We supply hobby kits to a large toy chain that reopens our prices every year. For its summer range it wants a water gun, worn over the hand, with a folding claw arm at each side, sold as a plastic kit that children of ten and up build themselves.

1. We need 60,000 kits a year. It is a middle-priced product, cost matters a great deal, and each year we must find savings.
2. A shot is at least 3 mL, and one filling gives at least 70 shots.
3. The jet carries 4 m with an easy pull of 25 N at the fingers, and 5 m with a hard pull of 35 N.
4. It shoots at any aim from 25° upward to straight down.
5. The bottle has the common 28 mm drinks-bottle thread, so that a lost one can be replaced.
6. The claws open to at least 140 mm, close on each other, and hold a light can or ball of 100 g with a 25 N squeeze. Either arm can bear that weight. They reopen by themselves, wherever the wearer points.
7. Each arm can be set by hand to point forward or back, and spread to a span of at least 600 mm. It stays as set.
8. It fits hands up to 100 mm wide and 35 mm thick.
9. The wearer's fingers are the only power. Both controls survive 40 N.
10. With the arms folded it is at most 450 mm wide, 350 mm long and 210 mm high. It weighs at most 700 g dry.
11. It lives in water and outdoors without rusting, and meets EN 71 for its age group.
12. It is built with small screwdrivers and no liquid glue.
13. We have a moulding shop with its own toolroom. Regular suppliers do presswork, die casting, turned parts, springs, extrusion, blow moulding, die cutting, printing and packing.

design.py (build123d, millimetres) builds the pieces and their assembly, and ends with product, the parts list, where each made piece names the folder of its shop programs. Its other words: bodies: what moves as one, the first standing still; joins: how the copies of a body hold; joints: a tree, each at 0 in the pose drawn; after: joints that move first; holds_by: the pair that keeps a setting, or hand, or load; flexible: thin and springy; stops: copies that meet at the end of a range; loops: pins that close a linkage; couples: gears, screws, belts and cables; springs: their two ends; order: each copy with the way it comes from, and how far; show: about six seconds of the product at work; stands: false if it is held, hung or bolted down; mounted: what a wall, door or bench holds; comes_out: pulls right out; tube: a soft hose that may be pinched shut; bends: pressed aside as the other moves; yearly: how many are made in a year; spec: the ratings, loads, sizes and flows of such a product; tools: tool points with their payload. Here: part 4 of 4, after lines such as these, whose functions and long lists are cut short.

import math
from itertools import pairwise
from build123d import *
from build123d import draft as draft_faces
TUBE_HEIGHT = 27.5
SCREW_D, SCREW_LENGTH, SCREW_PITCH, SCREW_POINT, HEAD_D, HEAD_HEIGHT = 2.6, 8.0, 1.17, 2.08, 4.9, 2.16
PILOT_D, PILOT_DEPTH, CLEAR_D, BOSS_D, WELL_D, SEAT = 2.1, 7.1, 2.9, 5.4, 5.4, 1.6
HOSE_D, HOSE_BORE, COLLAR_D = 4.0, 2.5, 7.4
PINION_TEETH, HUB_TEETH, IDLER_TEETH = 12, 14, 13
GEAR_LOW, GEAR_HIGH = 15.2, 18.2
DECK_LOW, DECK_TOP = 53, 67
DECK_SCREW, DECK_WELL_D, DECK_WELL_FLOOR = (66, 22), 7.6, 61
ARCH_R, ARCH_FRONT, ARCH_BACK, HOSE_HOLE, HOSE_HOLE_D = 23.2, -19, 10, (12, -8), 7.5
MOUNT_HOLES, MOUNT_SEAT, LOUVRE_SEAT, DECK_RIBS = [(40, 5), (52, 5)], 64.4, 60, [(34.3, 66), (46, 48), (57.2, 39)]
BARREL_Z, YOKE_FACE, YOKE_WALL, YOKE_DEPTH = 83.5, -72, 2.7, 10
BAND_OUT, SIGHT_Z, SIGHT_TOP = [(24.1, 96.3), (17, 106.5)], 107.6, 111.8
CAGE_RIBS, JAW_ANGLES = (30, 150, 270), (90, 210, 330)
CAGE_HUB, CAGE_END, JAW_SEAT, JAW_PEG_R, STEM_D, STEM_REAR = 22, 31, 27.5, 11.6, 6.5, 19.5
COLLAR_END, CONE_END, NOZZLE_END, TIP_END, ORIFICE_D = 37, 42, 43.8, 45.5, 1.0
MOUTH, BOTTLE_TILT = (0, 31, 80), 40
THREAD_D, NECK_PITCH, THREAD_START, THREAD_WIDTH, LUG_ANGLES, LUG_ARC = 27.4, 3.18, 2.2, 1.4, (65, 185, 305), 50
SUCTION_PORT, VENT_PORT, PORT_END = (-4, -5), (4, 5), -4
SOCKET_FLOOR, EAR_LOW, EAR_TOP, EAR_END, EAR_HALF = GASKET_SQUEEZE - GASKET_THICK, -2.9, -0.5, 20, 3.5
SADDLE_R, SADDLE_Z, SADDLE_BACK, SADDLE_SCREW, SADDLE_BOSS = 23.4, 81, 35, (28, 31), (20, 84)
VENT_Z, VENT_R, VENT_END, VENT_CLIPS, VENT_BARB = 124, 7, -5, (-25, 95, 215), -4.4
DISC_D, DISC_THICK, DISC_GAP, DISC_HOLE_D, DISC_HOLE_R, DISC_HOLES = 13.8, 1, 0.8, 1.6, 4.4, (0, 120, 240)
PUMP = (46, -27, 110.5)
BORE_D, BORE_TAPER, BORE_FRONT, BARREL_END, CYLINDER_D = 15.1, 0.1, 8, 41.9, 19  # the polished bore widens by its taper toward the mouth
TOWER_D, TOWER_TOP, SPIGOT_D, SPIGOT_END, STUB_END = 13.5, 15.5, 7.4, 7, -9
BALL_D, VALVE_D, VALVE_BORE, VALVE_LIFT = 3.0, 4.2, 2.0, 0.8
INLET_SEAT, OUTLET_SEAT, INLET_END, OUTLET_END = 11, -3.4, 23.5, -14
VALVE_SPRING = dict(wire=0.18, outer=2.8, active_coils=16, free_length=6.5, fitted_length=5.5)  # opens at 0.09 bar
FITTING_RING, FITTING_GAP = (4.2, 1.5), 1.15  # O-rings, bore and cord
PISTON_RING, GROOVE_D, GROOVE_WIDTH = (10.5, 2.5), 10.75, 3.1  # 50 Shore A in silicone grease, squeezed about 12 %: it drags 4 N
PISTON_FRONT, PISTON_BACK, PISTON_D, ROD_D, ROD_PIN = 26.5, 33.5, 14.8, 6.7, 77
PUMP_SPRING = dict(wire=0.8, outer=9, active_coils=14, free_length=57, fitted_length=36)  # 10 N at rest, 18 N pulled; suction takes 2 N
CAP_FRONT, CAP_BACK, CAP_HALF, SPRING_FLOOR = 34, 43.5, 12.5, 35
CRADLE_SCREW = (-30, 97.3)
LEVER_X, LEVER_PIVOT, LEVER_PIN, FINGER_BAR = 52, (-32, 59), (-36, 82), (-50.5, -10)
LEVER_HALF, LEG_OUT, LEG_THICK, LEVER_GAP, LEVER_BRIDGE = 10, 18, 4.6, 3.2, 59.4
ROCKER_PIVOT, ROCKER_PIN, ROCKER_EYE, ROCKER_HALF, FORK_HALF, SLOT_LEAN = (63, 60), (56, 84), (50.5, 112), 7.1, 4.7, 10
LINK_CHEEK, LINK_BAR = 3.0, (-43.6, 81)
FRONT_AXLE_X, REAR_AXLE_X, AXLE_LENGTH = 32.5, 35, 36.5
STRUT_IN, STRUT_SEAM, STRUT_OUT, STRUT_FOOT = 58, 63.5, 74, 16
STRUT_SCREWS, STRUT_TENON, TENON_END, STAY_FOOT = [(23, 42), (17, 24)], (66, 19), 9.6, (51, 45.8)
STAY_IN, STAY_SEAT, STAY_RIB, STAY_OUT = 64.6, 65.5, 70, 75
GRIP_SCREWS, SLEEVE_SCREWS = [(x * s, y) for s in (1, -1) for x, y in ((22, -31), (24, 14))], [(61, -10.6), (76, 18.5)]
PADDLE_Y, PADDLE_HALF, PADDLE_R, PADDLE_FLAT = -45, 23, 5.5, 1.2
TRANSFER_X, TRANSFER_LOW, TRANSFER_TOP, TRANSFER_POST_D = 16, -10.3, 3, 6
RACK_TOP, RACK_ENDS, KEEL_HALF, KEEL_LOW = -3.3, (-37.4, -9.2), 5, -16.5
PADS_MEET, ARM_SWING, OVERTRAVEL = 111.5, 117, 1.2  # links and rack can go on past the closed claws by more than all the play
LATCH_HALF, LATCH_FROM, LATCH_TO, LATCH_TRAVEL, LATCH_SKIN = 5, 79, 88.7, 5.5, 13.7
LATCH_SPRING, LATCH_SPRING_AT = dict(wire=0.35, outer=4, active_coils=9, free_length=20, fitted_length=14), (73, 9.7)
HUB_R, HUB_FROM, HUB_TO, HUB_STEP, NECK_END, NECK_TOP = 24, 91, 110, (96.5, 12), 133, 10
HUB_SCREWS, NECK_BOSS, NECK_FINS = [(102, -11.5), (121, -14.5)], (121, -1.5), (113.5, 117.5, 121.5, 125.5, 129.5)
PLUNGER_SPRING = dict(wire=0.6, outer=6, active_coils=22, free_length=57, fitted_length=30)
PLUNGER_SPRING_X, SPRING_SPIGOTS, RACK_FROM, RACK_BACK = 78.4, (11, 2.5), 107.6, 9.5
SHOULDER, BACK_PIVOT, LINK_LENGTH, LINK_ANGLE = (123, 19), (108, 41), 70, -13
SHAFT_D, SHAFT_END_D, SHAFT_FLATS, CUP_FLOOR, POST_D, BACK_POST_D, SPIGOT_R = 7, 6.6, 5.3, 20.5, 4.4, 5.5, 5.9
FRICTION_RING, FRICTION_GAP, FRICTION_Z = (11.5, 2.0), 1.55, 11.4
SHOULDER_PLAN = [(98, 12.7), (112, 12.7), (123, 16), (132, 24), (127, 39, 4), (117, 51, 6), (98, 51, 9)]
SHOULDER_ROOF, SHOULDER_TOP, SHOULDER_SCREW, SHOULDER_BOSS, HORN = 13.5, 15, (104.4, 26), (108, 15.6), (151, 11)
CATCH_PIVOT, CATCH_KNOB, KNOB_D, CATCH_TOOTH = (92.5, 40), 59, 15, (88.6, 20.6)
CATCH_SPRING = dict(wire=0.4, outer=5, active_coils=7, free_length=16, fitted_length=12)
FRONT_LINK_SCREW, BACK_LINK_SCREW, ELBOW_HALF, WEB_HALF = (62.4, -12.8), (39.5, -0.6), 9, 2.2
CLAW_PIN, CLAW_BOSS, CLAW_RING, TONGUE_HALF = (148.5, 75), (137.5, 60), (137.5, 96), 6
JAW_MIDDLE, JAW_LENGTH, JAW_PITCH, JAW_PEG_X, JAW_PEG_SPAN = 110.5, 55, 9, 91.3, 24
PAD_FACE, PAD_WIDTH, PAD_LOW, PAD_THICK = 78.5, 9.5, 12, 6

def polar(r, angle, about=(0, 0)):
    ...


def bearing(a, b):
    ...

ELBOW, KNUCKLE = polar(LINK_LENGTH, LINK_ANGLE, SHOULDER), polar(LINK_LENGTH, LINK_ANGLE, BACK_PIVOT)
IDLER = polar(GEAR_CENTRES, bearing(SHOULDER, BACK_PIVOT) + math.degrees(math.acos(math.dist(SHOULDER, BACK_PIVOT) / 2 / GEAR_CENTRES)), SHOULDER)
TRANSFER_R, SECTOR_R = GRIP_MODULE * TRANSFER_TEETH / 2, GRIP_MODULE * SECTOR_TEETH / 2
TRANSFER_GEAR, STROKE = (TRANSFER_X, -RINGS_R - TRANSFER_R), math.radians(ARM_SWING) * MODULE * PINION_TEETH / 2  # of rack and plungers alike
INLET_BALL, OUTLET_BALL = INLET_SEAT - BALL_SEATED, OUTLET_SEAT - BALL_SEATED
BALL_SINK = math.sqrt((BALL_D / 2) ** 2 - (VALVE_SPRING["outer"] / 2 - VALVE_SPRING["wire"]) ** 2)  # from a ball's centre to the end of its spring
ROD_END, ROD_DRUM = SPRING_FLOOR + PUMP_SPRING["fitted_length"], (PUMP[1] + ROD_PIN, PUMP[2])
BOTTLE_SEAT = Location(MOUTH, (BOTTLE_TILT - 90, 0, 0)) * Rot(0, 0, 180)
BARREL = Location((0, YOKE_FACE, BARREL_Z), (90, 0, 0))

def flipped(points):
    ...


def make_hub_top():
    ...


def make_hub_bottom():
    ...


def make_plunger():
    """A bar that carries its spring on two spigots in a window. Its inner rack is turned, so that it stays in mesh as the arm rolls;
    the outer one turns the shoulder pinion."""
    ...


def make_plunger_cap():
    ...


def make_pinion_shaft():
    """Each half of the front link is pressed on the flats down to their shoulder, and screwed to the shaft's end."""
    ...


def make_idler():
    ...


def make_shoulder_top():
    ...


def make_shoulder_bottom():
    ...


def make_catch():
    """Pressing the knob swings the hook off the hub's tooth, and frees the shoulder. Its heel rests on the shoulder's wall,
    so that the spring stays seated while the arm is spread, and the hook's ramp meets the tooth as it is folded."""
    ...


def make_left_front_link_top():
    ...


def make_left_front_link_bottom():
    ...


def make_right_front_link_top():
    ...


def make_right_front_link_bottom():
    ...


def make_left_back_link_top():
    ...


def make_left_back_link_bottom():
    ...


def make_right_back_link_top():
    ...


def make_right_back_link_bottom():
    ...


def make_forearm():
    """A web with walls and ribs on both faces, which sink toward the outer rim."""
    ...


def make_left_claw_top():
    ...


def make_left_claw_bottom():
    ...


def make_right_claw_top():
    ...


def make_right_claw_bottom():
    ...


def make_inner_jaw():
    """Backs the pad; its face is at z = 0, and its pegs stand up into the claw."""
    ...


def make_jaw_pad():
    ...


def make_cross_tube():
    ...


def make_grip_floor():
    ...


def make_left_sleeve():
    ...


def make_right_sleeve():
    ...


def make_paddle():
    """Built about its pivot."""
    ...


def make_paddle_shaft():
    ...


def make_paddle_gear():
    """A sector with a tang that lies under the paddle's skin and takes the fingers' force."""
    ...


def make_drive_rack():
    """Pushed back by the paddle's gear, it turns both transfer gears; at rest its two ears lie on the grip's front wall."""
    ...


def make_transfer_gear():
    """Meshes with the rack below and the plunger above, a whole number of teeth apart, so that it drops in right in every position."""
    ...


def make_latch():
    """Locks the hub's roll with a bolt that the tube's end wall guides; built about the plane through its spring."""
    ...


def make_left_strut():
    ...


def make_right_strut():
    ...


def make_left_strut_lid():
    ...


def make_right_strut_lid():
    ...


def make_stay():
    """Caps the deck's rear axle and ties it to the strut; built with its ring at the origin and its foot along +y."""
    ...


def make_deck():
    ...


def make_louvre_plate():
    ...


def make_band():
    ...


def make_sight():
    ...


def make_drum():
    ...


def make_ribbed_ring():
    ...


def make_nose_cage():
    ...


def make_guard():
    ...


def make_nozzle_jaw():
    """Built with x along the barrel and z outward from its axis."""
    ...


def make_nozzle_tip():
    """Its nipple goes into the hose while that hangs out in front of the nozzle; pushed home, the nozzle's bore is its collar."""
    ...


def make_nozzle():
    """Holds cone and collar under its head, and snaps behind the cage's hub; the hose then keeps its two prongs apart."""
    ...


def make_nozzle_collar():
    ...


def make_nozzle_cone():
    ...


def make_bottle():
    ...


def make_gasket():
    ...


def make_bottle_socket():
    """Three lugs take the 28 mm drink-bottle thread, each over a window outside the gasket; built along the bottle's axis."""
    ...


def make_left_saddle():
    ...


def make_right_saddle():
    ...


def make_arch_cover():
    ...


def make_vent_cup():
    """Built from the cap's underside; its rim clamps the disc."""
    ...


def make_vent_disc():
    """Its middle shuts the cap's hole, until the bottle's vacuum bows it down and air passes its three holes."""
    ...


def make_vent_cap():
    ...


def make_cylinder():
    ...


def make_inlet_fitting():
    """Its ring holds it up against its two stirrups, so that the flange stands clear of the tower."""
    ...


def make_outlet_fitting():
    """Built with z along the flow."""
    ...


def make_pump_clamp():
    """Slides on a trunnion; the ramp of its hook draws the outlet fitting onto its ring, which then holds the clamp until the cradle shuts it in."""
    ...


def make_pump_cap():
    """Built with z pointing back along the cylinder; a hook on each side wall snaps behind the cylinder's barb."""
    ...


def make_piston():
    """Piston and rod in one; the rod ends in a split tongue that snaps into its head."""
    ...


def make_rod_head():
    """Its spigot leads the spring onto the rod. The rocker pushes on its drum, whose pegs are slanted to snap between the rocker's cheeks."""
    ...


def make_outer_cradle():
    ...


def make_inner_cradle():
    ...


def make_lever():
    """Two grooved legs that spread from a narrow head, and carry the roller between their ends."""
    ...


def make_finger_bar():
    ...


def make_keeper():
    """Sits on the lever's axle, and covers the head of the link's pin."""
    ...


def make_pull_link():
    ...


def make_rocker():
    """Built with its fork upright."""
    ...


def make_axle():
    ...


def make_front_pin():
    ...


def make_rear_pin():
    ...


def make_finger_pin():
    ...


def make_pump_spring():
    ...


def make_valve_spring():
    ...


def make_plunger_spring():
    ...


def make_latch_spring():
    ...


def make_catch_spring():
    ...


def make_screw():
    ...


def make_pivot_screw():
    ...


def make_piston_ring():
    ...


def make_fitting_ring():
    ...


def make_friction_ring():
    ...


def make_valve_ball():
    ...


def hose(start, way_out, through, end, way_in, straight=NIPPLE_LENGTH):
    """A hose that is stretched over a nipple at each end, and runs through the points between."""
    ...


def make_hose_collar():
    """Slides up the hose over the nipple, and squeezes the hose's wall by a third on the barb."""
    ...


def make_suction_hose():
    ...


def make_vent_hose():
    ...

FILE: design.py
def make_delivery_hose():
    return hose(Vector(PUMP) + (0, OUTLET_END, 0), (0, -1, 0),
        [(43.5, -60, 107), (36, -72, 95), (26, -76, 83.5), (16, -76.1, 79.3), (6, -80, 80.5)],
        (0, YOKE_FACE - NOZZLE_END, BARREL_Z), (0, -1, 0), NOZZLE_END - STEM_REAR - 0.7)


# Places

BODY = Pos(0, 0, TUBE_HEIGHT)
ARMS = [BODY, BODY * Rot(0, 0, 180)]  # the wearer's left, with its claw turned back, and the right
SIDES = (1, -1)
NOSE, SOCKET, PUMP_HEAD, VENT = BODY * BARREL, BODY * BOTTLE_SEAT, BODY * Pos(PUMP), BODY * Pos(-HOSE_HOLE[0], HOSE_HOLE[1], VENT_Z)
UP, DOWN = Rot(0, 0, 0), Rot(180, 0, 0)  # where a piece's z points
LEFT, RIGHT, FORWARD, REARWARD = Rot(0, 90, 0), Rot(0, -90, 0), Rot(90, 0, 0), Rot(-90, 0, 0)
FRONT_LINK, BACK_LINK = Pos(*SHOULDER) * Rot(0, 0, LINK_ANGLE), Pos(*BACK_PIVOT) * Rot(0, 0, LINK_ANGLE)
WELLS = list(zip(ARMS, SIDES, (UP, DOWN)))  # each arm, and the side that its link and claw screws come from
AXLES = (FRONT_AXLE_X, LEVER_PIVOT), (REAR_AXLE_X, ROCKER_PIVOT)
HOSE_ENDS = [SOCKET * Pos(*SUCTION_PORT, PORT_END) * DOWN, SOCKET * Pos(*VENT_PORT, PORT_END) * DOWN, PUMP_HEAD * Pos(0, 0, INLET_END),
    VENT * Pos(0, 0, VENT_END) * DOWN, PUMP_HEAD * Pos(0, OUTLET_END, 0) * FORWARD]
CATCH_SPRING_X = SHOULDER_PLAN[0][0] + 1 - CATCH_SPRING["fitted_length"]

if __name__ == "__main__":
    pivot_screw = make_pivot_screw()
    screw = make_screw()
    axle = make_axle()
    hose_collar = make_hose_collar()
    stay = make_stay()
    latch = make_latch()
    clamp = make_pump_clamp()
    guard = make_guard()
    nozzle_jaw = make_nozzle_jaw()
    hub_top = make_hub_top()
    hub_bottom = make_hub_bottom()
    plunger = make_plunger()
    plunger_cap = make_plunger_cap()
    pinion_shaft = make_pinion_shaft()
    idler = make_idler()
    shoulder_top, shoulder_bottom, catch, forearm = make_shoulder_top(), make_shoulder_bottom(), make_catch(), make_forearm()
    inner_jaw = make_inner_jaw()
    jaw_pad = make_jaw_pad()
    friction_ring = make_friction_ring()
    fitting_ring = make_fitting_ring()
    valve_ball = make_valve_ball()
    transfer_gear = make_transfer_gear()
    valve_spring = make_valve_spring()
    plunger_spring = make_plunger_spring()
    latch_spring = make_latch_spring()
    catch_spring = make_catch_spring()
    assembly = Compound(children=[
        BODY * make_deck(),  # Deck-1
        BODY * make_louvre_plate(),  # Louvre plate-1
        *[BODY * Pos(*p, LOUVRE_SEAT) * DOWN * screw for p in flipped(MOUNT_HOLES)],  # Louvre screw
        BODY * make_band(),  # Band-1
        BODY * Pos(0, YOKE_FACE, SIGHT_Z) * FORWARD * make_sight(),  # Sight-1
        NOSE * make_drum(),  # Drum-1
        NOSE * make_ribbed_ring(),  # Ribbed ring-1
        NOSE * make_nose_cage(),  # Nose cage-1
        *[NOSE * Rot(0, 0, a) * guard for a in JAW_ANGLES],  # Guard
        *[NOSE * Rot(0, 0, a + 180) * RIGHT * nozzle_jaw for a in JAW_ANGLES],  # Nozzle jaw
        NOSE * make_nozzle_collar(),  # Nozzle collar-1
        NOSE * make_nozzle_cone(),  # Nozzle cone-1
        NOSE * make_nozzle(),  # Nozzle-1
        NOSE * make_nozzle_tip(),  # Nozzle tip-1
        SOCKET * make_bottle_socket(),  # Bottle socket-1
        BODY * make_left_saddle(),  # Left saddle-1
        BODY * make_right_saddle(),  # Right saddle-1
        *[BODY * Pos(s * SADDLE_SCREW[0], SADDLE_SCREW[1], DECK_TOP + SEAT) * screw for s in SIDES],  # Saddle screw
        BODY * make_arch_cover(),  # Arch cover-1
        SOCKET * Pos(0, 0, SOCKET_FLOOR) * make_gasket(),  # Gasket-1

        SOCKET * make_bottle(),  # Bottle-1
        VENT * make_vent_cup(),  # Vent cup-1
        VENT * Pos(0, 0, -(DISC_THICK + DISC_GAP) / 2) * make_vent_disc(),  # Vent disc-1
        VENT * make_vent_cap(),  # Vent cap-1
        BODY * make_vent_hose(),  # Vent hose-1
        BODY * make_suction_hose(),  # Suction hose-1
        BODY * make_delivery_hose(),  # Delivery hose-1
        *[place * hose_collar for place in HOSE_ENDS],  # Hose collar
        PUMP_HEAD * make_cylinder(),  # Cylinder-1
        PUMP_HEAD * make_inlet_fitting(),  # Inlet fitting-1
        PUMP_HEAD * FORWARD * make_outlet_fitting(),  # Outlet fitting-1
        PUMP_HEAD * Pos(0, 0, SPIGOT_END - FITTING_GAP / 2) * fitting_ring,  # Fitting ring-1
        PUMP_HEAD * Pos(0, STUB_END - FITTING_GAP / 2, 0) * FORWARD * fitting_ring,  # Fitting ring-2
        PUMP_HEAD * Pos(0, 0, INLET_BALL) * valve_ball,  # Valve ball-1
        PUMP_HEAD * Pos(0, OUTLET_BALL, 0) * FORWARD * valve_ball,  # Valve ball-2
        PUMP_HEAD * Pos(0, 0, INLET_BALL - BALL_SINK) * DOWN * valve_spring,  # Valve spring-1
        PUMP_HEAD * Pos(0, OUTLET_BALL - BALL_SINK, 0) * FORWARD * valve_spring,  # Valve spring-2
        *[PUMP_HEAD * Rot(0, a, 0) * clamp for a in (0, 180)],  # Pump clamp
        PUMP_HEAD * REARWARD * make_pump_cap(),  # Pump cap-1
        PUMP_HEAD * make_piston(),  # Piston-1
        PUMP_HEAD * Pos(0, (PISTON_FRONT + PISTON_BACK) / 2, 0) * REARWARD * make_piston_ring(),  # Piston ring-1
        PUMP_HEAD * make_rod_head(),  # Rod head-1
        PUMP_HEAD * Pos(0, SPRING_FLOOR, 0) * REARWARD * make_pump_spring(),  # Pump spring-1
        BODY * Pos(PUMP[0], 0, 0) * make_outer_cradle(),  # Outer cradle-1
        BODY * Pos(PUMP[0], 0, 0) * make_inner_cradle(),  # Inner cradle-1
        BODY * Pos(PUMP[0] - SEAT, *CRADLE_SCREW) * RIGHT * screw,  # Cradle screw-1
        *[BODY * Pos(*p, MOUNT_SEAT) * DOWN * screw for p in MOUNT_HOLES],  # Mount screw
        BODY * Pos(LEVER_X, 0, 0) * make_lever(),  # Lever-1
        BODY * Pos(LEVER_X, *FINGER_BAR) * LEFT * make_finger_bar(),  # Finger bar-1
        BODY * Pos(LEVER_X - LEG_OUT + 0.3, *FINGER_BAR) * make_finger_pin(),  # Finger pin-1
        BODY * make_keeper(),  # Keeper-1
        BODY * Pos(PUMP[0], 0, 0) * make_pull_link(),  # Pull link-1
        BODY * Pos(LEVER_X - LEVER_HALF - LINK_CHEEK - 0.2, *LEVER_PIN) * make_front_pin(),  # Front pin-1
        BODY * Pos(PUMP[0] - ROCKER_HALF - LINK_CHEEK - 0.2, *ROCKER_PIN) * make_rear_pin(),  # Rear pin-1
        BODY * Pos(PUMP[0], 0, 0) * Rot(-SLOT_LEAN, 0, 0) * make_rocker(),  # Rocker-1
        *[BODY * Pos(s * (x + AXLE_LENGTH), *p) * Rot(0, 0, 90 + 90 * s) * axle for x, p in AXLES for s in SIDES],  # Axle
        *[BODY * Pos(0, *ROCKER_PIVOT) * Rot(bearing(ROCKER_PIVOT, STAY_FOOT), 90 - 90 * s, 0) * stay for s in SIDES],  # Stay
        *[BODY * Pos(s * (STAY_SEAT + SEAT), *STAY_FOOT) * Rot(0, 90 * s, 0) * screw for s in SIDES],  # Stay screw
        BODY * make_left_strut(),  # Left strut-1
        BODY * make_right_strut(),  # Right strut-1
        BODY * make_left_strut_lid(),  # Left strut lid-1
        BODY * make_right_strut_lid(),  # Right strut lid-1
        *[BODY * Pos(s * (STRUT_SEAM - SEAT), *p) * Rot(0, -90 * s, 0) * screw for s in SIDES for p in STRUT_SCREWS],  # Strut screw
        *[BODY * Pos(s * DECK_SCREW[0], DECK_SCREW[1], DECK_WELL_FLOOR) * screw for s in SIDES],  # Deck screw
        *[BODY * Pos(s * STRUT_TENON[0], STRUT_TENON[1], TENON_END - SEAT) * DOWN * screw for s in SIDES],  # Tenon screw
        BODY * make_cross_tube(),  # Cross tube-1
        BODY * make_grip_floor(),  # Grip floor-1
        BODY * make_left_sleeve(),  # Left sleeve-1
        BODY * make_right_sleeve(),  # Right sleeve-1
        *[BODY * Pos(*p, -SEAT) * DOWN * screw for p in GRIP_SCREWS],  # Grip screw
        *[BODY * Pos(s * x, y, -SEAT) * DOWN * screw for s in SIDES for x, y in SLEEVE_SCREWS],  # Sleeve screw
        BODY * Pos(0, PADDLE_Y, 0) * make_paddle(),  # Paddle-1
        BODY * Pos(0, PADDLE_Y, 0) * make_paddle_shaft(),  # Paddle shaft-1
        BODY * Pos(0, PADDLE_Y, 0) * make_paddle_gear(),  # Paddle gear-1
        BODY * make_drive_rack(),  # Drive rack-1
        *[BODY * Pos(s * TRANSFER_X, TRANSFER_GEAR[1], 0) * transfer_gear for s in SIDES],  # Transfer gear
        *[arm * latch for arm in ARMS],  # Latch
        *[arm * Pos(LATCH_SPRING_AT[0], 0, LATCH_SPRING_AT[1]) * LEFT * latch_spring for arm in ARMS],  # Latch spring
        *[arm * hub_top for arm in ARMS],  # Hub top
        *[arm * hub_bottom for arm in ARMS],  # Hub bottom
        *[arm * Pos(*p, -SEAT) * DOWN * screw for arm in ARMS for p in HUB_SCREWS],  # Hub screw
        *[arm * plunger for arm in ARMS],  # Plunger
        *[arm * plunger_cap for arm in ARMS],  # Plunger cap
        *[arm * Pos(PLUNGER_SPRING_X, 0, 0) * LEFT * plunger_spring for arm in ARMS],  # Plunger spring
        *[arm * FRONT_LINK * pinion_shaft for arm in ARMS],  # Pinion shaft
        *[arm * Pos(*SHOULDER, s * FRICTION_Z) * friction_ring for arm in ARMS for s in SIDES],  # Friction ring
        *[arm * shoulder_top for arm in ARMS],  # Shoulder top
        *[arm * shoulder_bottom for arm in ARMS],  # Shoulder bottom
        *[arm * Pos(*SHOULDER_SCREW, -SEAT) * DOWN * screw for arm in ARMS],  # Shoulder screw
        *[arm * catch for arm in ARMS],  # Catch
        *[arm * Pos(CATCH_SPRING_X, CATCH_KNOB, 0) * LEFT * catch_spring for arm in ARMS],  # Catch spring
        *[arm * Pos(*IDLER) * Rot(0, 0, bearing(IDLER, SHOULDER)) * way * Pos(0, 0, GEAR_LOW) * idler for arm in ARMS for way in (UP, DOWN)],  # Idler
        ARMS[0] * FRONT_LINK * make_left_front_link_top(),  # Left front link top-1
        ARMS[0] * FRONT_LINK * make_left_front_link_bottom(),  # Left front link bottom-1
        ARMS[1] * FRONT_LINK * make_right_front_link_top(),  # Right front link top-1
        ARMS[1] * FRONT_LINK * make_right_front_link_bottom(),  # Right front link bottom-1
        *[arm * FRONT_LINK * Pos(*FRONT_LINK_SCREW, s * SEAT) * way * screw for arm, s, way in WELLS],  # Front link screw
        ARMS[0] * BACK_LINK * make_left_back_link_top(),  # Left back link top-1
        ARMS[0] * BACK_LINK * make_left_back_link_bottom(),  # Left back link bottom-1
        ARMS[1] * BACK_LINK * make_right_back_link_top(),  # Right back link top-1
        ARMS[1] * BACK_LINK * make_right_back_link_bottom(),  # Right back link bottom-1
        *[arm * BACK_LINK * Pos(*BACK_LINK_SCREW, s * SEAT) * way * screw for arm, s, way in WELLS],  # Back link screw
        *[arm * FRONT_LINK * way * Pos(0, 0, CUP_FLOOR) * pivot_screw for arm in ARMS for way in (UP, DOWN)],  # Front pivot screw
        *[arm * BACK_LINK * way * Pos(0, 0, CUP_FLOOR + 0.1) * pivot_screw for arm in ARMS for way in (UP, DOWN)],  # Back pivot screw
        *[arm * forearm for arm in ARMS],  # Forearm
        ARMS[0] * make_left_claw_top(),  # Left claw top-1
        ARMS[0] * make_left_claw_bottom(),  # Left claw bottom-1
        ARMS[1] * make_right_claw_top(),  # Right claw top-1
        ARMS[1] * make_right_claw_bottom(),  # Right claw bottom-1
        *[arm * place * screw for arm, s, way in WELLS
            for place in (Pos(*CLAW_RING, -SEAT) * DOWN, Pos(*CLAW_BOSS, s * (TONGUE_HALF + SEAT)) * way)],  # Claw screw
        *[arm * Pos(0, JAW_MIDDLE, 0) * way * Pos(0, 0, PAD_LOW) * inner_jaw for arm in ARMS for way in (UP, DOWN)],  # Inner jaw
        *[arm * Pos(PAD_FACE + PAD_WIDTH / 2, JAW_MIDDLE, 0) * way * Pos(0, 0, PAD_LOW) * jaw_pad for arm in ARMS for way in (UP, DOWN)],  # Jaw pad
    ])


# Product

NAVY, ORANGE, RED, GREY, DARK = "#25275f plastic", "#f59a1e plastic", "#e2371f plastic", "#b4bcc3 plastic", "#46494e plastic"
X, Y, Z = [1, 0, 0], [0, 1, 0], [0, 0, 1]
MINUS_X, MINUS_Y, MINUS_Z = [-1, 0, 0], [0, -1, 0], [0, 0, -1]
BOTTLE_AXIS, PORT_AXIS = [0, *polar(1, BOTTLE_TILT)], [0, *polar(-1, BOTTLE_TILT)]
SPREAD, CATCH_TURN = 88, 7
PADDLE_TURN, TRANSFER_TURN = math.degrees(STROKE / SECTOR_R), math.degrees(STROKE / TRANSFER_R)
PISTON_STROKE = PISTON_FRONT - BORE_FRONT


def at(place, x=0, y=0, z=0):
    return [round(v, 3) for v in (place * Pos(x, y, z)).position]


def swung(point, pivot, angle):
    return polar(math.dist(pivot, point), bearing(pivot, point) + angle, pivot)


def rocker_turn(stroke):
    """The rocker's angle when it has pushed the rod in by stroke."""
    crank, reach = math.dist(ROCKER_PIVOT, ROD_DRUM), math.dist(ROCKER_PIVOT, PUMP[1:])
    between = math.degrees(math.acos((crank**2 + reach**2 - (ROD_PIN - stroke) ** 2) / (2 * crank * reach)))
    return bearing(ROCKER_PIVOT, PUMP[1:]) - between - bearing(ROCKER_PIVOT, ROD_DRUM)


def lever_turn(rocker):
    pin, crank, link = swung(ROCKER_PIN, ROCKER_PIVOT, rocker), math.dist(LEVER_PIVOT, LEVER_PIN), math.dist(LEVER_PIN, ROCKER_PIN)
    reach = math.dist(LEVER_PIVOT, pin)
    return bearing(LEVER_PIVOT, pin) + math.degrees(math.acos((crank**2 + reach**2 - link**2) / (2 * crank * reach))) - bearing(LEVER_PIVOT,
        LEVER_PIN)


LEVER_TURN = round(lever_turn(rocker_turn(PISTON_STROKE)), 1)
PUMP_TILT = bearing(PUMP[1:], swung(ROD_DRUM, ROCKER_PIVOT, rocker_turn(PISTON_STROKE)))


def made(finish, *names, material="ABS"):
    return {name: {"folder": name.lower().replace(" ", "_"), "material": material, "finish": finish} for name in names}


def copies(name, *numbers):
    return [f"{name}-{k}" for k in numbers]


def halves(*names):
    return [f"{side} {name} {half}" for name in names for side in ("Left", "Right") for half in ("top", "bottom")]


def put(names, way=None, travel=40, **more):
    return {"put": [names] if isinstance(names, str) else names, **({"from": way, "travel": travel} if way else {}), **more}


def group(name, way, travel, *steps, **more):
    return [{"group": name, "steps": list(steps)}, put("@" + name, way, travel, **more)]


def arm_parts(k, side):
    """Bodies, joints and steps of the arm with the copies number k."""
    place, out, top, bottom = ARMS[k - 1], [SIDES[k - 1], 0, 0], 2 * k - 1, 2 * k
    own = lambda *names: [f"{name}-{k}" for name in names]
    handed = lambda *names: [f"{side.capitalize()} {name}-1" for name in names]
    name = lambda what: f"{side} {what}"
    (lid, lid_n), (base, base_n) = (("top", top), ("bottom", bottom))[::out[0]]
    wells, floor = [0, 0, out[0]], [0, 0, -out[0]]
    pivot_screws = lambda n: [f"Front pivot screw-{n}", f"Back pivot screw-{n}"]
    hinge = lambda joint, on, moves, point, **more: {"name": name(joint), "type": "hinge", "on": name(on), "moves": name(moves),
        "at": at(place, *point), "axis": Z, **more}
    bodies = {
        "latch": own("Latch"), "transfer gear": own("Transfer gear"),
            "hub": own("Hub top", "Hub bottom", "Plunger spring") + copies("Hub screw", top, bottom) + copies("Friction ring", top, bottom),
            "plunger": own("Plunger", "Plunger cap"),
        "front link": own("Pinion shaft", "Front link screw") + handed("front link top", "front link bottom") + copies("Front pivot screw", top, bottom),
        "shoulder": own("Shoulder top", "Shoulder bottom", "Shoulder screw", "Catch spring") + copies("Back pivot screw", top, bottom), "catch": own("Catch"),
        "back link": own("Back link screw") + handed("back link top", "back link bottom"), "top idler": copies("Idler", top),
            "bottom idler": copies("Idler", bottom),
        "claw": own("Forearm") + handed("claw top", "claw bottom") + [c for piece in ("Claw screw", "Inner jaw", "Jaw pad")
            for c in copies(piece, top, bottom)]}
    joints = [
        {"name": name("latch"), "type": "slide", "on": "frame", "moves": name("latch"), "at": at(place, LATCH_FROM, 0, LATCH_SKIN),
            "axis": [-out[0], 0, 0], "range": [0, LATCH_TRAVEL]},
        {"name": name("roll"), "type": "hinge", "on": "frame", "moves": name("hub"), "at": at(place, HUB_FROM), "axis": [-out[0], 0, 0],
            "range": [0, 180], "after": {name("latch"): LATCH_TRAVEL}, "holds_by": own("Latch", "Hub top"), "lifted": True},
        {"name": name("plunger"), "type": "slide", "on": name("hub"), "moves": name("plunger"), "at": at(place, HUB_FROM), "axis": out,
            "range": [0, STROKE]},
        {"name": name("transfer gear"), "type": "hinge", "on": "frame", "moves": name("transfer gear"), "at": at(BODY, out[0] * TRANSFER_X, TRANSFER_GEAR[1]),
            "axis": [0, 0, -out[0]]},
        hinge("swing", "hub", "front link", SHOULDER, range=[0, ARM_SWING]),
        hinge("spread", "hub", "shoulder", SHOULDER, range=[-SPREAD, 0], after={name("catch"): -CATCH_TURN},
            holds_by=[f"Friction ring-{top}", *own("Shoulder top")]),
        hinge("catch", "shoulder", "catch", CATCH_PIVOT, range=[-CATCH_TURN, 0]),
        hinge("back link", "shoulder", "back link", BACK_PIVOT, range=[0, ARM_SWING]),
        hinge("knuckle", "back link", "claw", KNUCKLE, range=[-ARM_SWING, 0]),
        hinge("top idler", "shoulder", "top idler", (*IDLER, GEAR_LOW)), hinge("bottom idler", "shoulder", "bottom idler", (*IDLER, -GEAR_LOW))]
    stops = [{"joint": name("swing"), "at": 0, "between": [*handed("back link top"), *own("Shoulder top")]},
        {"joint": name("back link"), "at": ARM_SWING, "between": handed("front link top", "back link top")},
        {"joint": name("catch"), "at": 0, "between": own("Catch", "Shoulder top")}]
    couples = [{"follows": name("transfer gear"), "drive": "drive rack",
            "ratio": TRANSFER_TURN / STROKE, "between": [*own("Transfer gear"), "Drive rack-1"]},
        {"follows": name("plunger"), "drive": name("transfer gear"), "ratio": STROKE / TRANSFER_TURN, "between": own("Plunger", "Transfer gear")},
        {"follows": name("swing"), "drive": name("plunger"), "ratio": ARM_SWING / STROKE, "between": own("Pinion shaft", "Plunger")},
        *({"follows": name(f"{half} idler"), "drive": name("back link"),
            "ratio": -HUB_TEETH / IDLER_TEETH, "between": [f"Idler-{n}", *handed(f"back link {half}")]}
            for half, n in (("top", top), ("bottom", bottom)))]
    springs = [{"copy": f"{piece}-{k}", "from": [fixed, at(place, x + start, y, z)],
            "to": [name(moving), at(place, x + spring["fitted_length"] - start, y, z)]}
        for piece, spring, fixed, moving, start, (x, y, z) in (("Latch spring", LATCH_SPRING,
            "frame", "latch", 0, (LATCH_SPRING_AT[0], 0, LATCH_SPRING_AT[1])),
            ("Plunger spring", PLUNGER_SPRING, name("hub"), "plunger", PLUNGER_SPRING["fitted_length"], (PLUNGER_SPRING_X, 0, 0)),
            ("Catch spring", CATCH_SPRING, name("shoulder"), "catch", CATCH_SPRING["fitted_length"], (CATCH_SPRING_X, CATCH_KNOB, 0)))]
    joins = [[*own("Plunger cap", "Plunger"), "press"], *(join for half, n in (("top", top), ("bottom", bottom))
            for join in ([f"Inner jaw-{n}", *handed(f"claw {half}"), "press"], [f"Jaw pad-{n}", *handed(f"claw {half}"), "glue"],
                [*own("Pinion shaft"), *handed(f"front link {half}"), "press"]))]
    steps = [
        put(own("Hub bottom")), put(own("Pinion shaft"), Z, 50),
            # the spring is squeezed, put between the spigots in the plunger's window, and let onto them
            *group(name("plunger set"), Z, 30, put(own("Plunger")), put(own("Plunger spring"), Z, 20)),
            put(own("Hub top"), Z, 30), put(copies("Hub screw", top, bottom), MINUS_Z), put(own("Plunger cap"), out, 20),
        put(f"Friction ring-{top}", Z, 20), put(f"Friction ring-{bottom}", MINUS_Z, 20), put(own("Shoulder bottom"), MINUS_Z),
        *group(name("catch set"), Z, 40, put(own("Catch")), put(own("Catch spring"), out, 20)), put(own("Shoulder top"), Z),
            put(own("Shoulder screw"), MINUS_Z),
        put(f"Idler-{top}", Z, 20), put(f"Idler-{bottom}", MINUS_Z, 20), put(handed("back link bottom"), MINUS_Z),
            put(handed("front link bottom"), MINUS_Z), put(pivot_screws(bottom), MINUS_Z),
        *group(name("claw set"), Z, 60, put(handed(f"claw {base}")), put(f"Jaw pad-{base_n}", wells), put(f"Inner jaw-{base_n}", wells),
            put(own("Forearm"), wells),
               *group(name("claw lid"), wells, 40, put(handed(f"claw {lid}")), put(f"Jaw pad-{lid_n}", floor), put(f"Inner jaw-{lid_n}", floor)),
                   put(f"Claw screw-{bottom}", wells), put(f"Claw screw-{top}", MINUS_Z)),
        put(handed("back link top"), Z), put(handed("front link top"), Z), put(pivot_screws(top), Z),
            put(own("Front link screw", "Back link screw"), wells)]
    return {"bodies": {name(body): parts for body, parts in bodies.items()}, "joints": joints, "stops": stops,
        "couples": couples, "springs": springs, "joins": joins,
        "order": group(name("arm"), MINUS_Z, 70, *steps, aside={f"Latch-{k}": [-out[0] * LATCH_TRAVEL, 0, 0]}),
        "loops": [{"between": [name("claw"), name("front link")], "at": at(place, *ELBOW), "axis": Z}]}


def strut_steps(k, side):
    inward = [-SIDES[k - 1], 0, 0]
    return group(f"{side} strut set", Z, 30, put(f"{side} strut-1"), put(f"{side} strut lid-1", inward, 20),
        put(copies("Strut screw", 2 * k - 1, 2 * k), inward, 20))


LEFT_ARM, RIGHT_ARM = arm_parts(1, "left"), arm_parts(2, "right")
FOLDED = {"left spread": 0, "right spread": 0}  # the catches hold the shoulders while the paddle works the claws

product = {
    "name": "Wearable transforming water gun",
    "yearly": 60000,
    "pieces": {
        **made(NAVY, "Deck", "Nose cage", "Nozzle cone", "Plunger cap", "Inner jaw"),
        **made(NAVY, "Plunger", "Axle", "Bottle socket", material="acetal (POM)"),
        **made(ORANGE, "Drum", "Arch cover", "Sight", "Nozzle jaw", "Pull link", "Finger bar", "Paddle", *halves("claw")),
        **made(ORANGE, "Latch", "Front pin", "Rear pin", "Finger pin", material="acetal (POM)"),
        **made(RED, "Lever", "Rocker", "Pump cap", "Ribbed ring", "Left sleeve", "Right sleeve"),
        **made(RED, "Piston", "Rod head", "Vent cap", material="acetal (POM)"),
        **made(GREY, *halves("front link", "back link"), "Forearm", "Left saddle", "Right saddle", "Left strut", "Right strut", "Left strut lid",
            "Right strut lid", "Stay", "Outer cradle", "Inner cradle", "Band", "Guard", "Louvre plate", "Keeper", "Nozzle collar"),
        **made(GREY, "Idler", "Pinion shaft", "Paddle shaft", "Paddle gear", "Drive rack", "Transfer gear", "Inlet fitting", "Outlet fitting", "Nozzle",
            "Nozzle tip", "Hose collar", "Vent cup", material="acetal (POM)"),
        **made(DARK, "Cross tube", "Grip floor", "Hub top", "Hub bottom", "Shoulder top", "Shoulder bottom", "Pump clamp"),
        **made("#8b9197 plastic", "Catch"),
        **made("clear blue", "Cylinder", material="PC"),
        **made("black foam", "Jaw pad", material="foam"),
        **made("white rubber", "Gasket", "Vent disc", material="silicone"),
        **made("stainless steel", "Pump spring", "Valve spring", "Plunger spring", "Latch spring", "Catch spring", material="stainless steel 304"),
        **made("clear", "Bottle", material="PETG"),
        **{f"{name} screw": {"bought": "TAPPING 2.6x8", "material": "stainless steel 304"} for name in ("Saddle", "Louvre", "Cradle", "Mount",
            "Stay", "Strut", "Deck", "Tenon", "Grip", "Sleeve", "Hub", "Shoulder", "Front link", "Back link", "Claw")},
        **{f"{name} pivot screw": {"bought": "slotted washer-head tapping screw 2.6 x 8", "material": "stainless steel 304", "finish": "stainless steel",
            "threads": [{"male": True, "d": SCREW_D, "pitch": -SCREW_PITCH, "from": [0, 0, 0], "to": [0, 0, -SCREW_LENGTH]}]}
            for name in ("Front", "Back")},
        **{name: {"bought": "ORING {:g}x{:g}".format(*size), "material": "rubber NBR"}
            for name, size in (("Piston ring", PISTON_RING), ("Fitting ring", FITTING_RING), ("Friction ring", FRICTION_RING))},
        "Valve ball": {"bought": f"stainless steel 316 ball {BALL_D:g} mm", "material": "stainless steel 316", "finish": "stainless steel"},
        **{f"{name} hose": {"bought": f"soft TPU hose 4 x 2.5, {name.lower()} length",
            "material": "TPU", "finish": "#3fb0e6 plastic", "tube": HOSE_D, "flexible": True}
            for name in ("Suction", "Delivery", "Vent")},
    },
    "bodies": {
        "frame": ["Deck-1"], "lever": ["Lever-1", "Finger bar-1", "Finger pin-1"], "pull link": ["Pull link-1", "Front pin-1", "Rear pin-1"],
            "rocker": ["Rocker-1"], "piston": ["Piston-1", "Piston ring-1", "Rod head-1", "Pump spring-1"],
        "pump": ["Cylinder-1", "Pump cap-1", "Inlet fitting-1", "Outlet fitting-1", *copies("Hose collar", 3, 5),
            *(copy for piece in ("Pump clamp", "Fitting ring", "Valve spring") for copy in copies(piece, 1, 2))],
        "inlet ball": ["Valve ball-1"], "outlet ball": ["Valve ball-2"], "bottle": ["Bottle-1"],
            "paddle": ["Paddle-1", "Paddle shaft-1", "Paddle gear-1"], "drive rack": ["Drive rack-1"], **LEFT_ARM["bodies"], **RIGHT_ARM["bodies"]},
    "joins": [
        # on crush ribs
        *([a + "-1", b + "-1", "press"] for a, b in (("Sight", "Deck"), ("Sight", "Band"), ("Ribbed ring", "Drum"), ("Arch cover", "Deck"),
            ("Finger pin", "Lever"), ("Keeper", "Axle"), ("Front pin", "Pull link"), ("Rear pin", "Pull link"))),
        *([copy, "Nose cage-1", "press"] for piece in ("Guard", "Nozzle jaw") for copy in copies(piece, 1, 2, 3)),
        *([copy, "Deck-1", "press"] for copy in copies("Axle", 1, 2)),
        # hoses between their barbed nipples and their collars
        *([f"{name} hose-1", copy, "press"] for name, *grips in (
            ("Suction", "Bottle socket-1", "Inlet fitting-1", *copies("Hose collar", 1, 3)),
            ("Vent", "Bottle socket-1", "Vent cup-1", *copies("Hose collar", 2, 4)),
            ("Delivery", "Outlet fitting-1", "Nozzle tip-1", "Hose collar-5", "Nozzle-1")) for copy in grips),
        ["Gasket-1", "Bottle socket-1", "press"],  # it is stretched over a rim
        *([a + "-1", b + "-1", "snap"]
            for a, b in (("Inlet fitting", "Cylinder"), ("Pump cap", "Cylinder"), ("Vent cap", "Vent cup"), ("Nozzle", "Nose cage"),
                ("Nose cage", "Drum"), ("Rod head", "Piston"), ("Rod head", "Rocker"))),
        *LEFT_ARM["joins"], *RIGHT_ARM["joins"]],
    "joints": [
        {"name": "lever", "type": "hinge", "on": "frame", "moves": "lever", "at": at(BODY, LEVER_X, *LEVER_PIVOT), "axis": X, "range": [0, LEVER_TURN]},
        {"name": "pull link", "type": "hinge", "on": "lever", "moves": "pull link", "at": at(BODY, LEVER_X, *LEVER_PIN), "axis": X,
            "range": [-LEVER_TURN - 1, 0]},
        {"name": "rocker", "type": "hinge", "on": "frame", "moves": "rocker", "at": at(BODY, PUMP[0], *ROCKER_PIVOT), "axis": X,
            "range": [0, rocker_turn(PISTON_STROKE)]},
        {"name": "pump", "type": "hinge", "on": "frame", "moves": "pump", "at": at(PUMP_HEAD), "axis": X, "range": [PUMP_TILT, 0]},
        {"name": "piston", "type": "slide", "on": "pump", "moves": "piston", "at": at(PUMP_HEAD, y=PISTON_FRONT), "axis": MINUS_Y,
            "range": [0, PISTON_STROKE]},
        {"name": "inlet valve", "type": "slide", "on": "pump", "moves": "inlet ball", "at": at(PUMP_HEAD, z=INLET_BALL), "axis": MINUS_Z,
            "range": [0, VALVE_LIFT], "holds_by": "load"},
        {"name": "outlet valve", "type": "slide", "on": "pump", "moves": "outlet ball", "at": at(PUMP_HEAD, y=OUTLET_BALL), "axis": MINUS_Y,
            "range": [0, VALVE_LIFT], "holds_by": "load"},
        {"name": "bottle", "type": "screw", "on": "frame", "moves": "bottle", "at": at(SOCKET), "axis": BOTTLE_AXIS, "pitch": NECK_PITCH,
            "range": [0, 3 * 360], "comes_out": True},
        # the fingers hold the paddle down; the plungers' springs return it through the gears
        {"name": "paddle", "type": "hinge", "on": "frame", "moves": "paddle", "at": at(BODY, y=PADDLE_Y), "axis": X, "range": [0, PADDLE_TURN],
            "after": FOLDED, "holds_by": "hand"},
        {"name": "drive rack", "type": "slide", "on": "frame", "moves": "drive rack", "at": at(BODY, z=RACK_TOP), "axis": Y, "range": [0, STROKE]},
        *LEFT_ARM["joints"], *RIGHT_ARM["joints"]],
    "stops": [{"joint": "lever", "at": 0, "between": ["Lever-1", "Deck-1"]}, *LEFT_ARM["stops"], *RIGHT_ARM["stops"]],
    "loops": [{"between": ["pull link", "rocker"], "at": at(BODY, PUMP[0], *ROCKER_PIN), "axis": X},
        {"between": ["rocker", "piston"], "at": at(PUMP_HEAD, y=ROD_PIN), "axis": X}, *LEFT_ARM["loops"], *RIGHT_ARM["loops"]],
    # the soft hoses follow their nipples as the pump rocks
    "bends": [["Suction hose-1", "Inlet fitting-1"], ["Suction hose-1", "Hose collar-3"],
        ["Delivery hose-1", "Outlet fitting-1"], ["Delivery hose-1", "Hose collar-5"]],
    "couples": [{"follows": "drive rack", "drive": "paddle", "ratio": STROKE / PADDLE_TURN, "between": ["Drive rack-1", "Paddle gear-1"]},
        *LEFT_ARM["couples"], *RIGHT_ARM["couples"]],
    "springs": [
        {"copy": "Pump spring-1", "from": ["pump", at(PUMP_HEAD, y=SPRING_FLOOR)],
            "to": ["piston", at(PUMP_HEAD, y=SPRING_FLOOR + PUMP_SPRING["fitted_length"])]},
        {"copy": "Valve spring-1", "from": ["pump", at(PUMP_HEAD, z=INLET_BALL - BALL_SINK - VALVE_SPRING["fitted_length"])],
            "to": ["inlet ball", at(PUMP_HEAD, z=INLET_BALL - BALL_SINK)]},
        {"copy": "Valve spring-2", "from": ["pump", at(PUMP_HEAD, y=OUTLET_BALL - BALL_SINK - VALVE_SPRING["fitted_length"])],
            "to": ["outlet ball", at(PUMP_HEAD, y=OUTLET_BALL - BALL_SINK)]},
        *LEFT_ARM["springs"], *RIGHT_ARM["springs"]],
    "order": [
        put("Cross tube-1"), *strut_steps(1, "Left"), *strut_steps(2, "Right"), put(copies("Tenon screw", 1, 2), MINUS_Z),
        *(step for k, s in enumerate(SIDES, 1)
            for step in (put(f"Latch-{k}", path=[[-s * LATCH_TRAVEL, 0, 0], [0, 0, -40]]), put(f"Latch spring-{k}", MINUS_Z))),
        *group("paddle set", MINUS_Z, 30, put("Paddle-1"), put("Paddle gear-1", MINUS_Z), put("Paddle shaft-1", X, 60)),
        put(copies("Transfer gear", 1, 2), MINUS_Z), *LEFT_ARM["order"], *RIGHT_ARM["order"], put("Drive rack-1", MINUS_Z),
        put("Grip floor-1", MINUS_Z), put(["Left sleeve-1", "Right sleeve-1"], MINUS_Z),
            put(copies("Grip screw", 1, 2, 3, 4) + copies("Sleeve screw", 1, 2, 3, 4), MINUS_Z),

        *group("blaster", Z, 110,
               put("Deck-1"), put("Louvre plate-1", Z), put(copies("Louvre screw", 1, 2), MINUS_Z), put("Rocker-1", Z), put("Axle-3", X, 45),
                   put("Axle-4", MINUS_X, 45),
               # the pump is set down a little ahead, and slid back until the rod's head snaps into the rocker
               *group("pump", None, None,
                      put("Cylinder-1"), put("Valve spring-1", Z), put("Valve ball-1", Z), put("Fitting ring-1", Z), put("Inlet fitting-1", Z),
                      put("Valve ball-2", MINUS_Y), put("Valve spring-2", MINUS_Y), put("Fitting ring-2", MINUS_Y), put("Outlet fitting-1", MINUS_Y),
                          put("Pump clamp-1", X), put("Pump clamp-2", MINUS_X),
                      *group("piston set", Y, 30, put("Piston-1"), put("Piston ring-1", MINUS_Y, 10), put("Pump cap-1", Y, 50),
                          put("Pump spring-1", Y, 50), put("Rod head-1", Y)),
                      put("Outer cradle-1", X), put("Inner cradle-1", MINUS_X), put("Cradle screw-1", MINUS_X), path=[[0, -10, 0], [0, 0, 70]]),
               put(copies("Mount screw", 1, 2), MINUS_Z),
               *group("lever set", MINUS_Y, 150, put("Lever-1"), put("Finger bar-1", MINUS_Y), put("Finger pin-1", MINUS_X), put("Pull link-1", Z),
                   put("Front pin-1", MINUS_X)),
               put("Rear pin-1", MINUS_X, 25), put("Keeper-1", path=[[0, -18, 0], [0, 0, 80]]), put("Axle-1", X, 45),
                   put("Axle-2", MINUS_X, 45),
               *group("drum set", Z, 60, put("Drum-1"), put("Ribbed ring-1", Y, 20)), put("Band-1", Z), put("Sight-1", MINUS_Y),
               *group("nose", MINUS_Y, 30, put("Nose cage-1"),
                   *group("nozzle set", MINUS_Y, 20, put("Nozzle-1"), put("Nozzle cone-1", Y, 30), put("Nozzle collar-1", Y, 30))),
               # the delivery hose is threaded through the nozzle, and takes its tip in front of it
               put("Delivery hose-1", in_place="threaded"), put("Hose collar-5", along="Delivery hose-1"), put("Nozzle tip-1", MINUS_Y, 20),
               put(copies("Guard", 1, 2, 3), MINUS_Y, 50), put(copies("Nozzle jaw", 1, 2, 3), MINUS_Y),
               # the other two go on the socket on the bench, and their free ends are drawn up through the arch as the saddle is set down
               *group("saddle", Z, 60, put("Bottle socket-1"), put("Suction hose-1", PORT_AXIS, 10), put("Hose collar-1", along="Suction hose-1"),
                   put("Vent hose-1", PORT_AXIS, 10), put("Hose collar-2", along="Vent hose-1"),
                   put("Left saddle-1", X, 15), put("Right saddle-1", MINUS_X, 15)),
               put(copies("Saddle screw", 1, 2), Z, 60), put("Arch cover-1", Z),
               put("Hose collar-3", along="Suction hose-1"), put("Hose collar-4", along="Vent hose-1"),
               *group("vent", Z, 30, put("Vent cup-1"), put("Vent disc-1", Z), put("Vent cap-1", Z))),
        put(copies("Deck screw", 1, 2), Z, 70), put("Stay-1", X, 15), put("Stay-2", MINUS_X, 15), put("Stay screw-1", X), put("Stay screw-2", MINUS_X),
            put("Gasket-1", BOTTLE_AXIS, 100), put("Bottle-1", BOTTLE_AXIS, 15, lead=NECK_PITCH, at=at(SOCKET))],
    "show": [
        {"move": {"lever": LEVER_TURN, "outlet valve": VALVE_LIFT}, "seconds": 0.5},
            {"move": {"outlet valve": 0, "inlet valve": VALVE_LIFT}, "seconds": 0.1},
        {"move": {"lever": 0}, "seconds": 0.5}, {"move": {"inlet valve": 0}, "seconds": 0.1},
        {"move": {"left latch": LATCH_TRAVEL}, "seconds": 0.2}, {"move": {"left roll": 180}, "seconds": 1.3},
            {"move": {"left latch": 0}, "seconds": 0.2},
        {"move": {"paddle": PADDLE_TURN * PADS_MEET / ARM_SWING, **FOLDED}, "seconds": 1}, {"move": {"paddle": 0, **FOLDED}, "seconds": 0.8},
        {"move": {"left catch": -CATCH_TURN, "right catch": -CATCH_TURN}, "seconds": 0.2},
            {"move": {"left spread": -SPREAD, "right spread": -SPREAD}, "seconds": 1},
        {"move": {"lever": LEVER_TURN, "outlet valve": VALVE_LIFT}, "seconds": 0.5}],
    "stands": False,
    "mounted": ["Cross tube-1"],  # no wall or bench holds it, but the wearer's hand
    "tools": [{"on": f"{side} claw top-1", "at": at(arm, PAD_FACE, JAW_MIDDLE), "payload_kg": 0.1}
        for side, arm in zip(("Left", "Right"), ARMS)],  # estimate: a light toy
    "spec": {
        "grams": 520,
        "work": [{"drive": "lever", "by": "hand", "out": "piston", "travel": PISTON_STROKE, "newtons": 15},
            {"drive": "paddle", "by": "hand", "out": "left swing", "travel": ARM_SWING, "newtons": 100}],
        "loads": [{"in": "Cylinder-1", "bar": 2}, {"joint": "lever", "newtons": 40}, {"joint": "paddle", "newtons": 40}],
        # the narrowest way is the ring round a lifted ball; the orifice is 1 mm
        "flows": [{"of": "water", "bar": 1, "in": at(SOCKET, *SUCTION_PORT, SOCKET_FLOOR - 1), "out": at(NOSE, z=TIP_END - 1.5), "bore": 0.5,
                   "open": {"inlet valve": VALVE_LIFT, "outlet valve": VALVE_LIFT}, "shut": {"inlet valve": 0, "outlet valve": 0}}]},
}
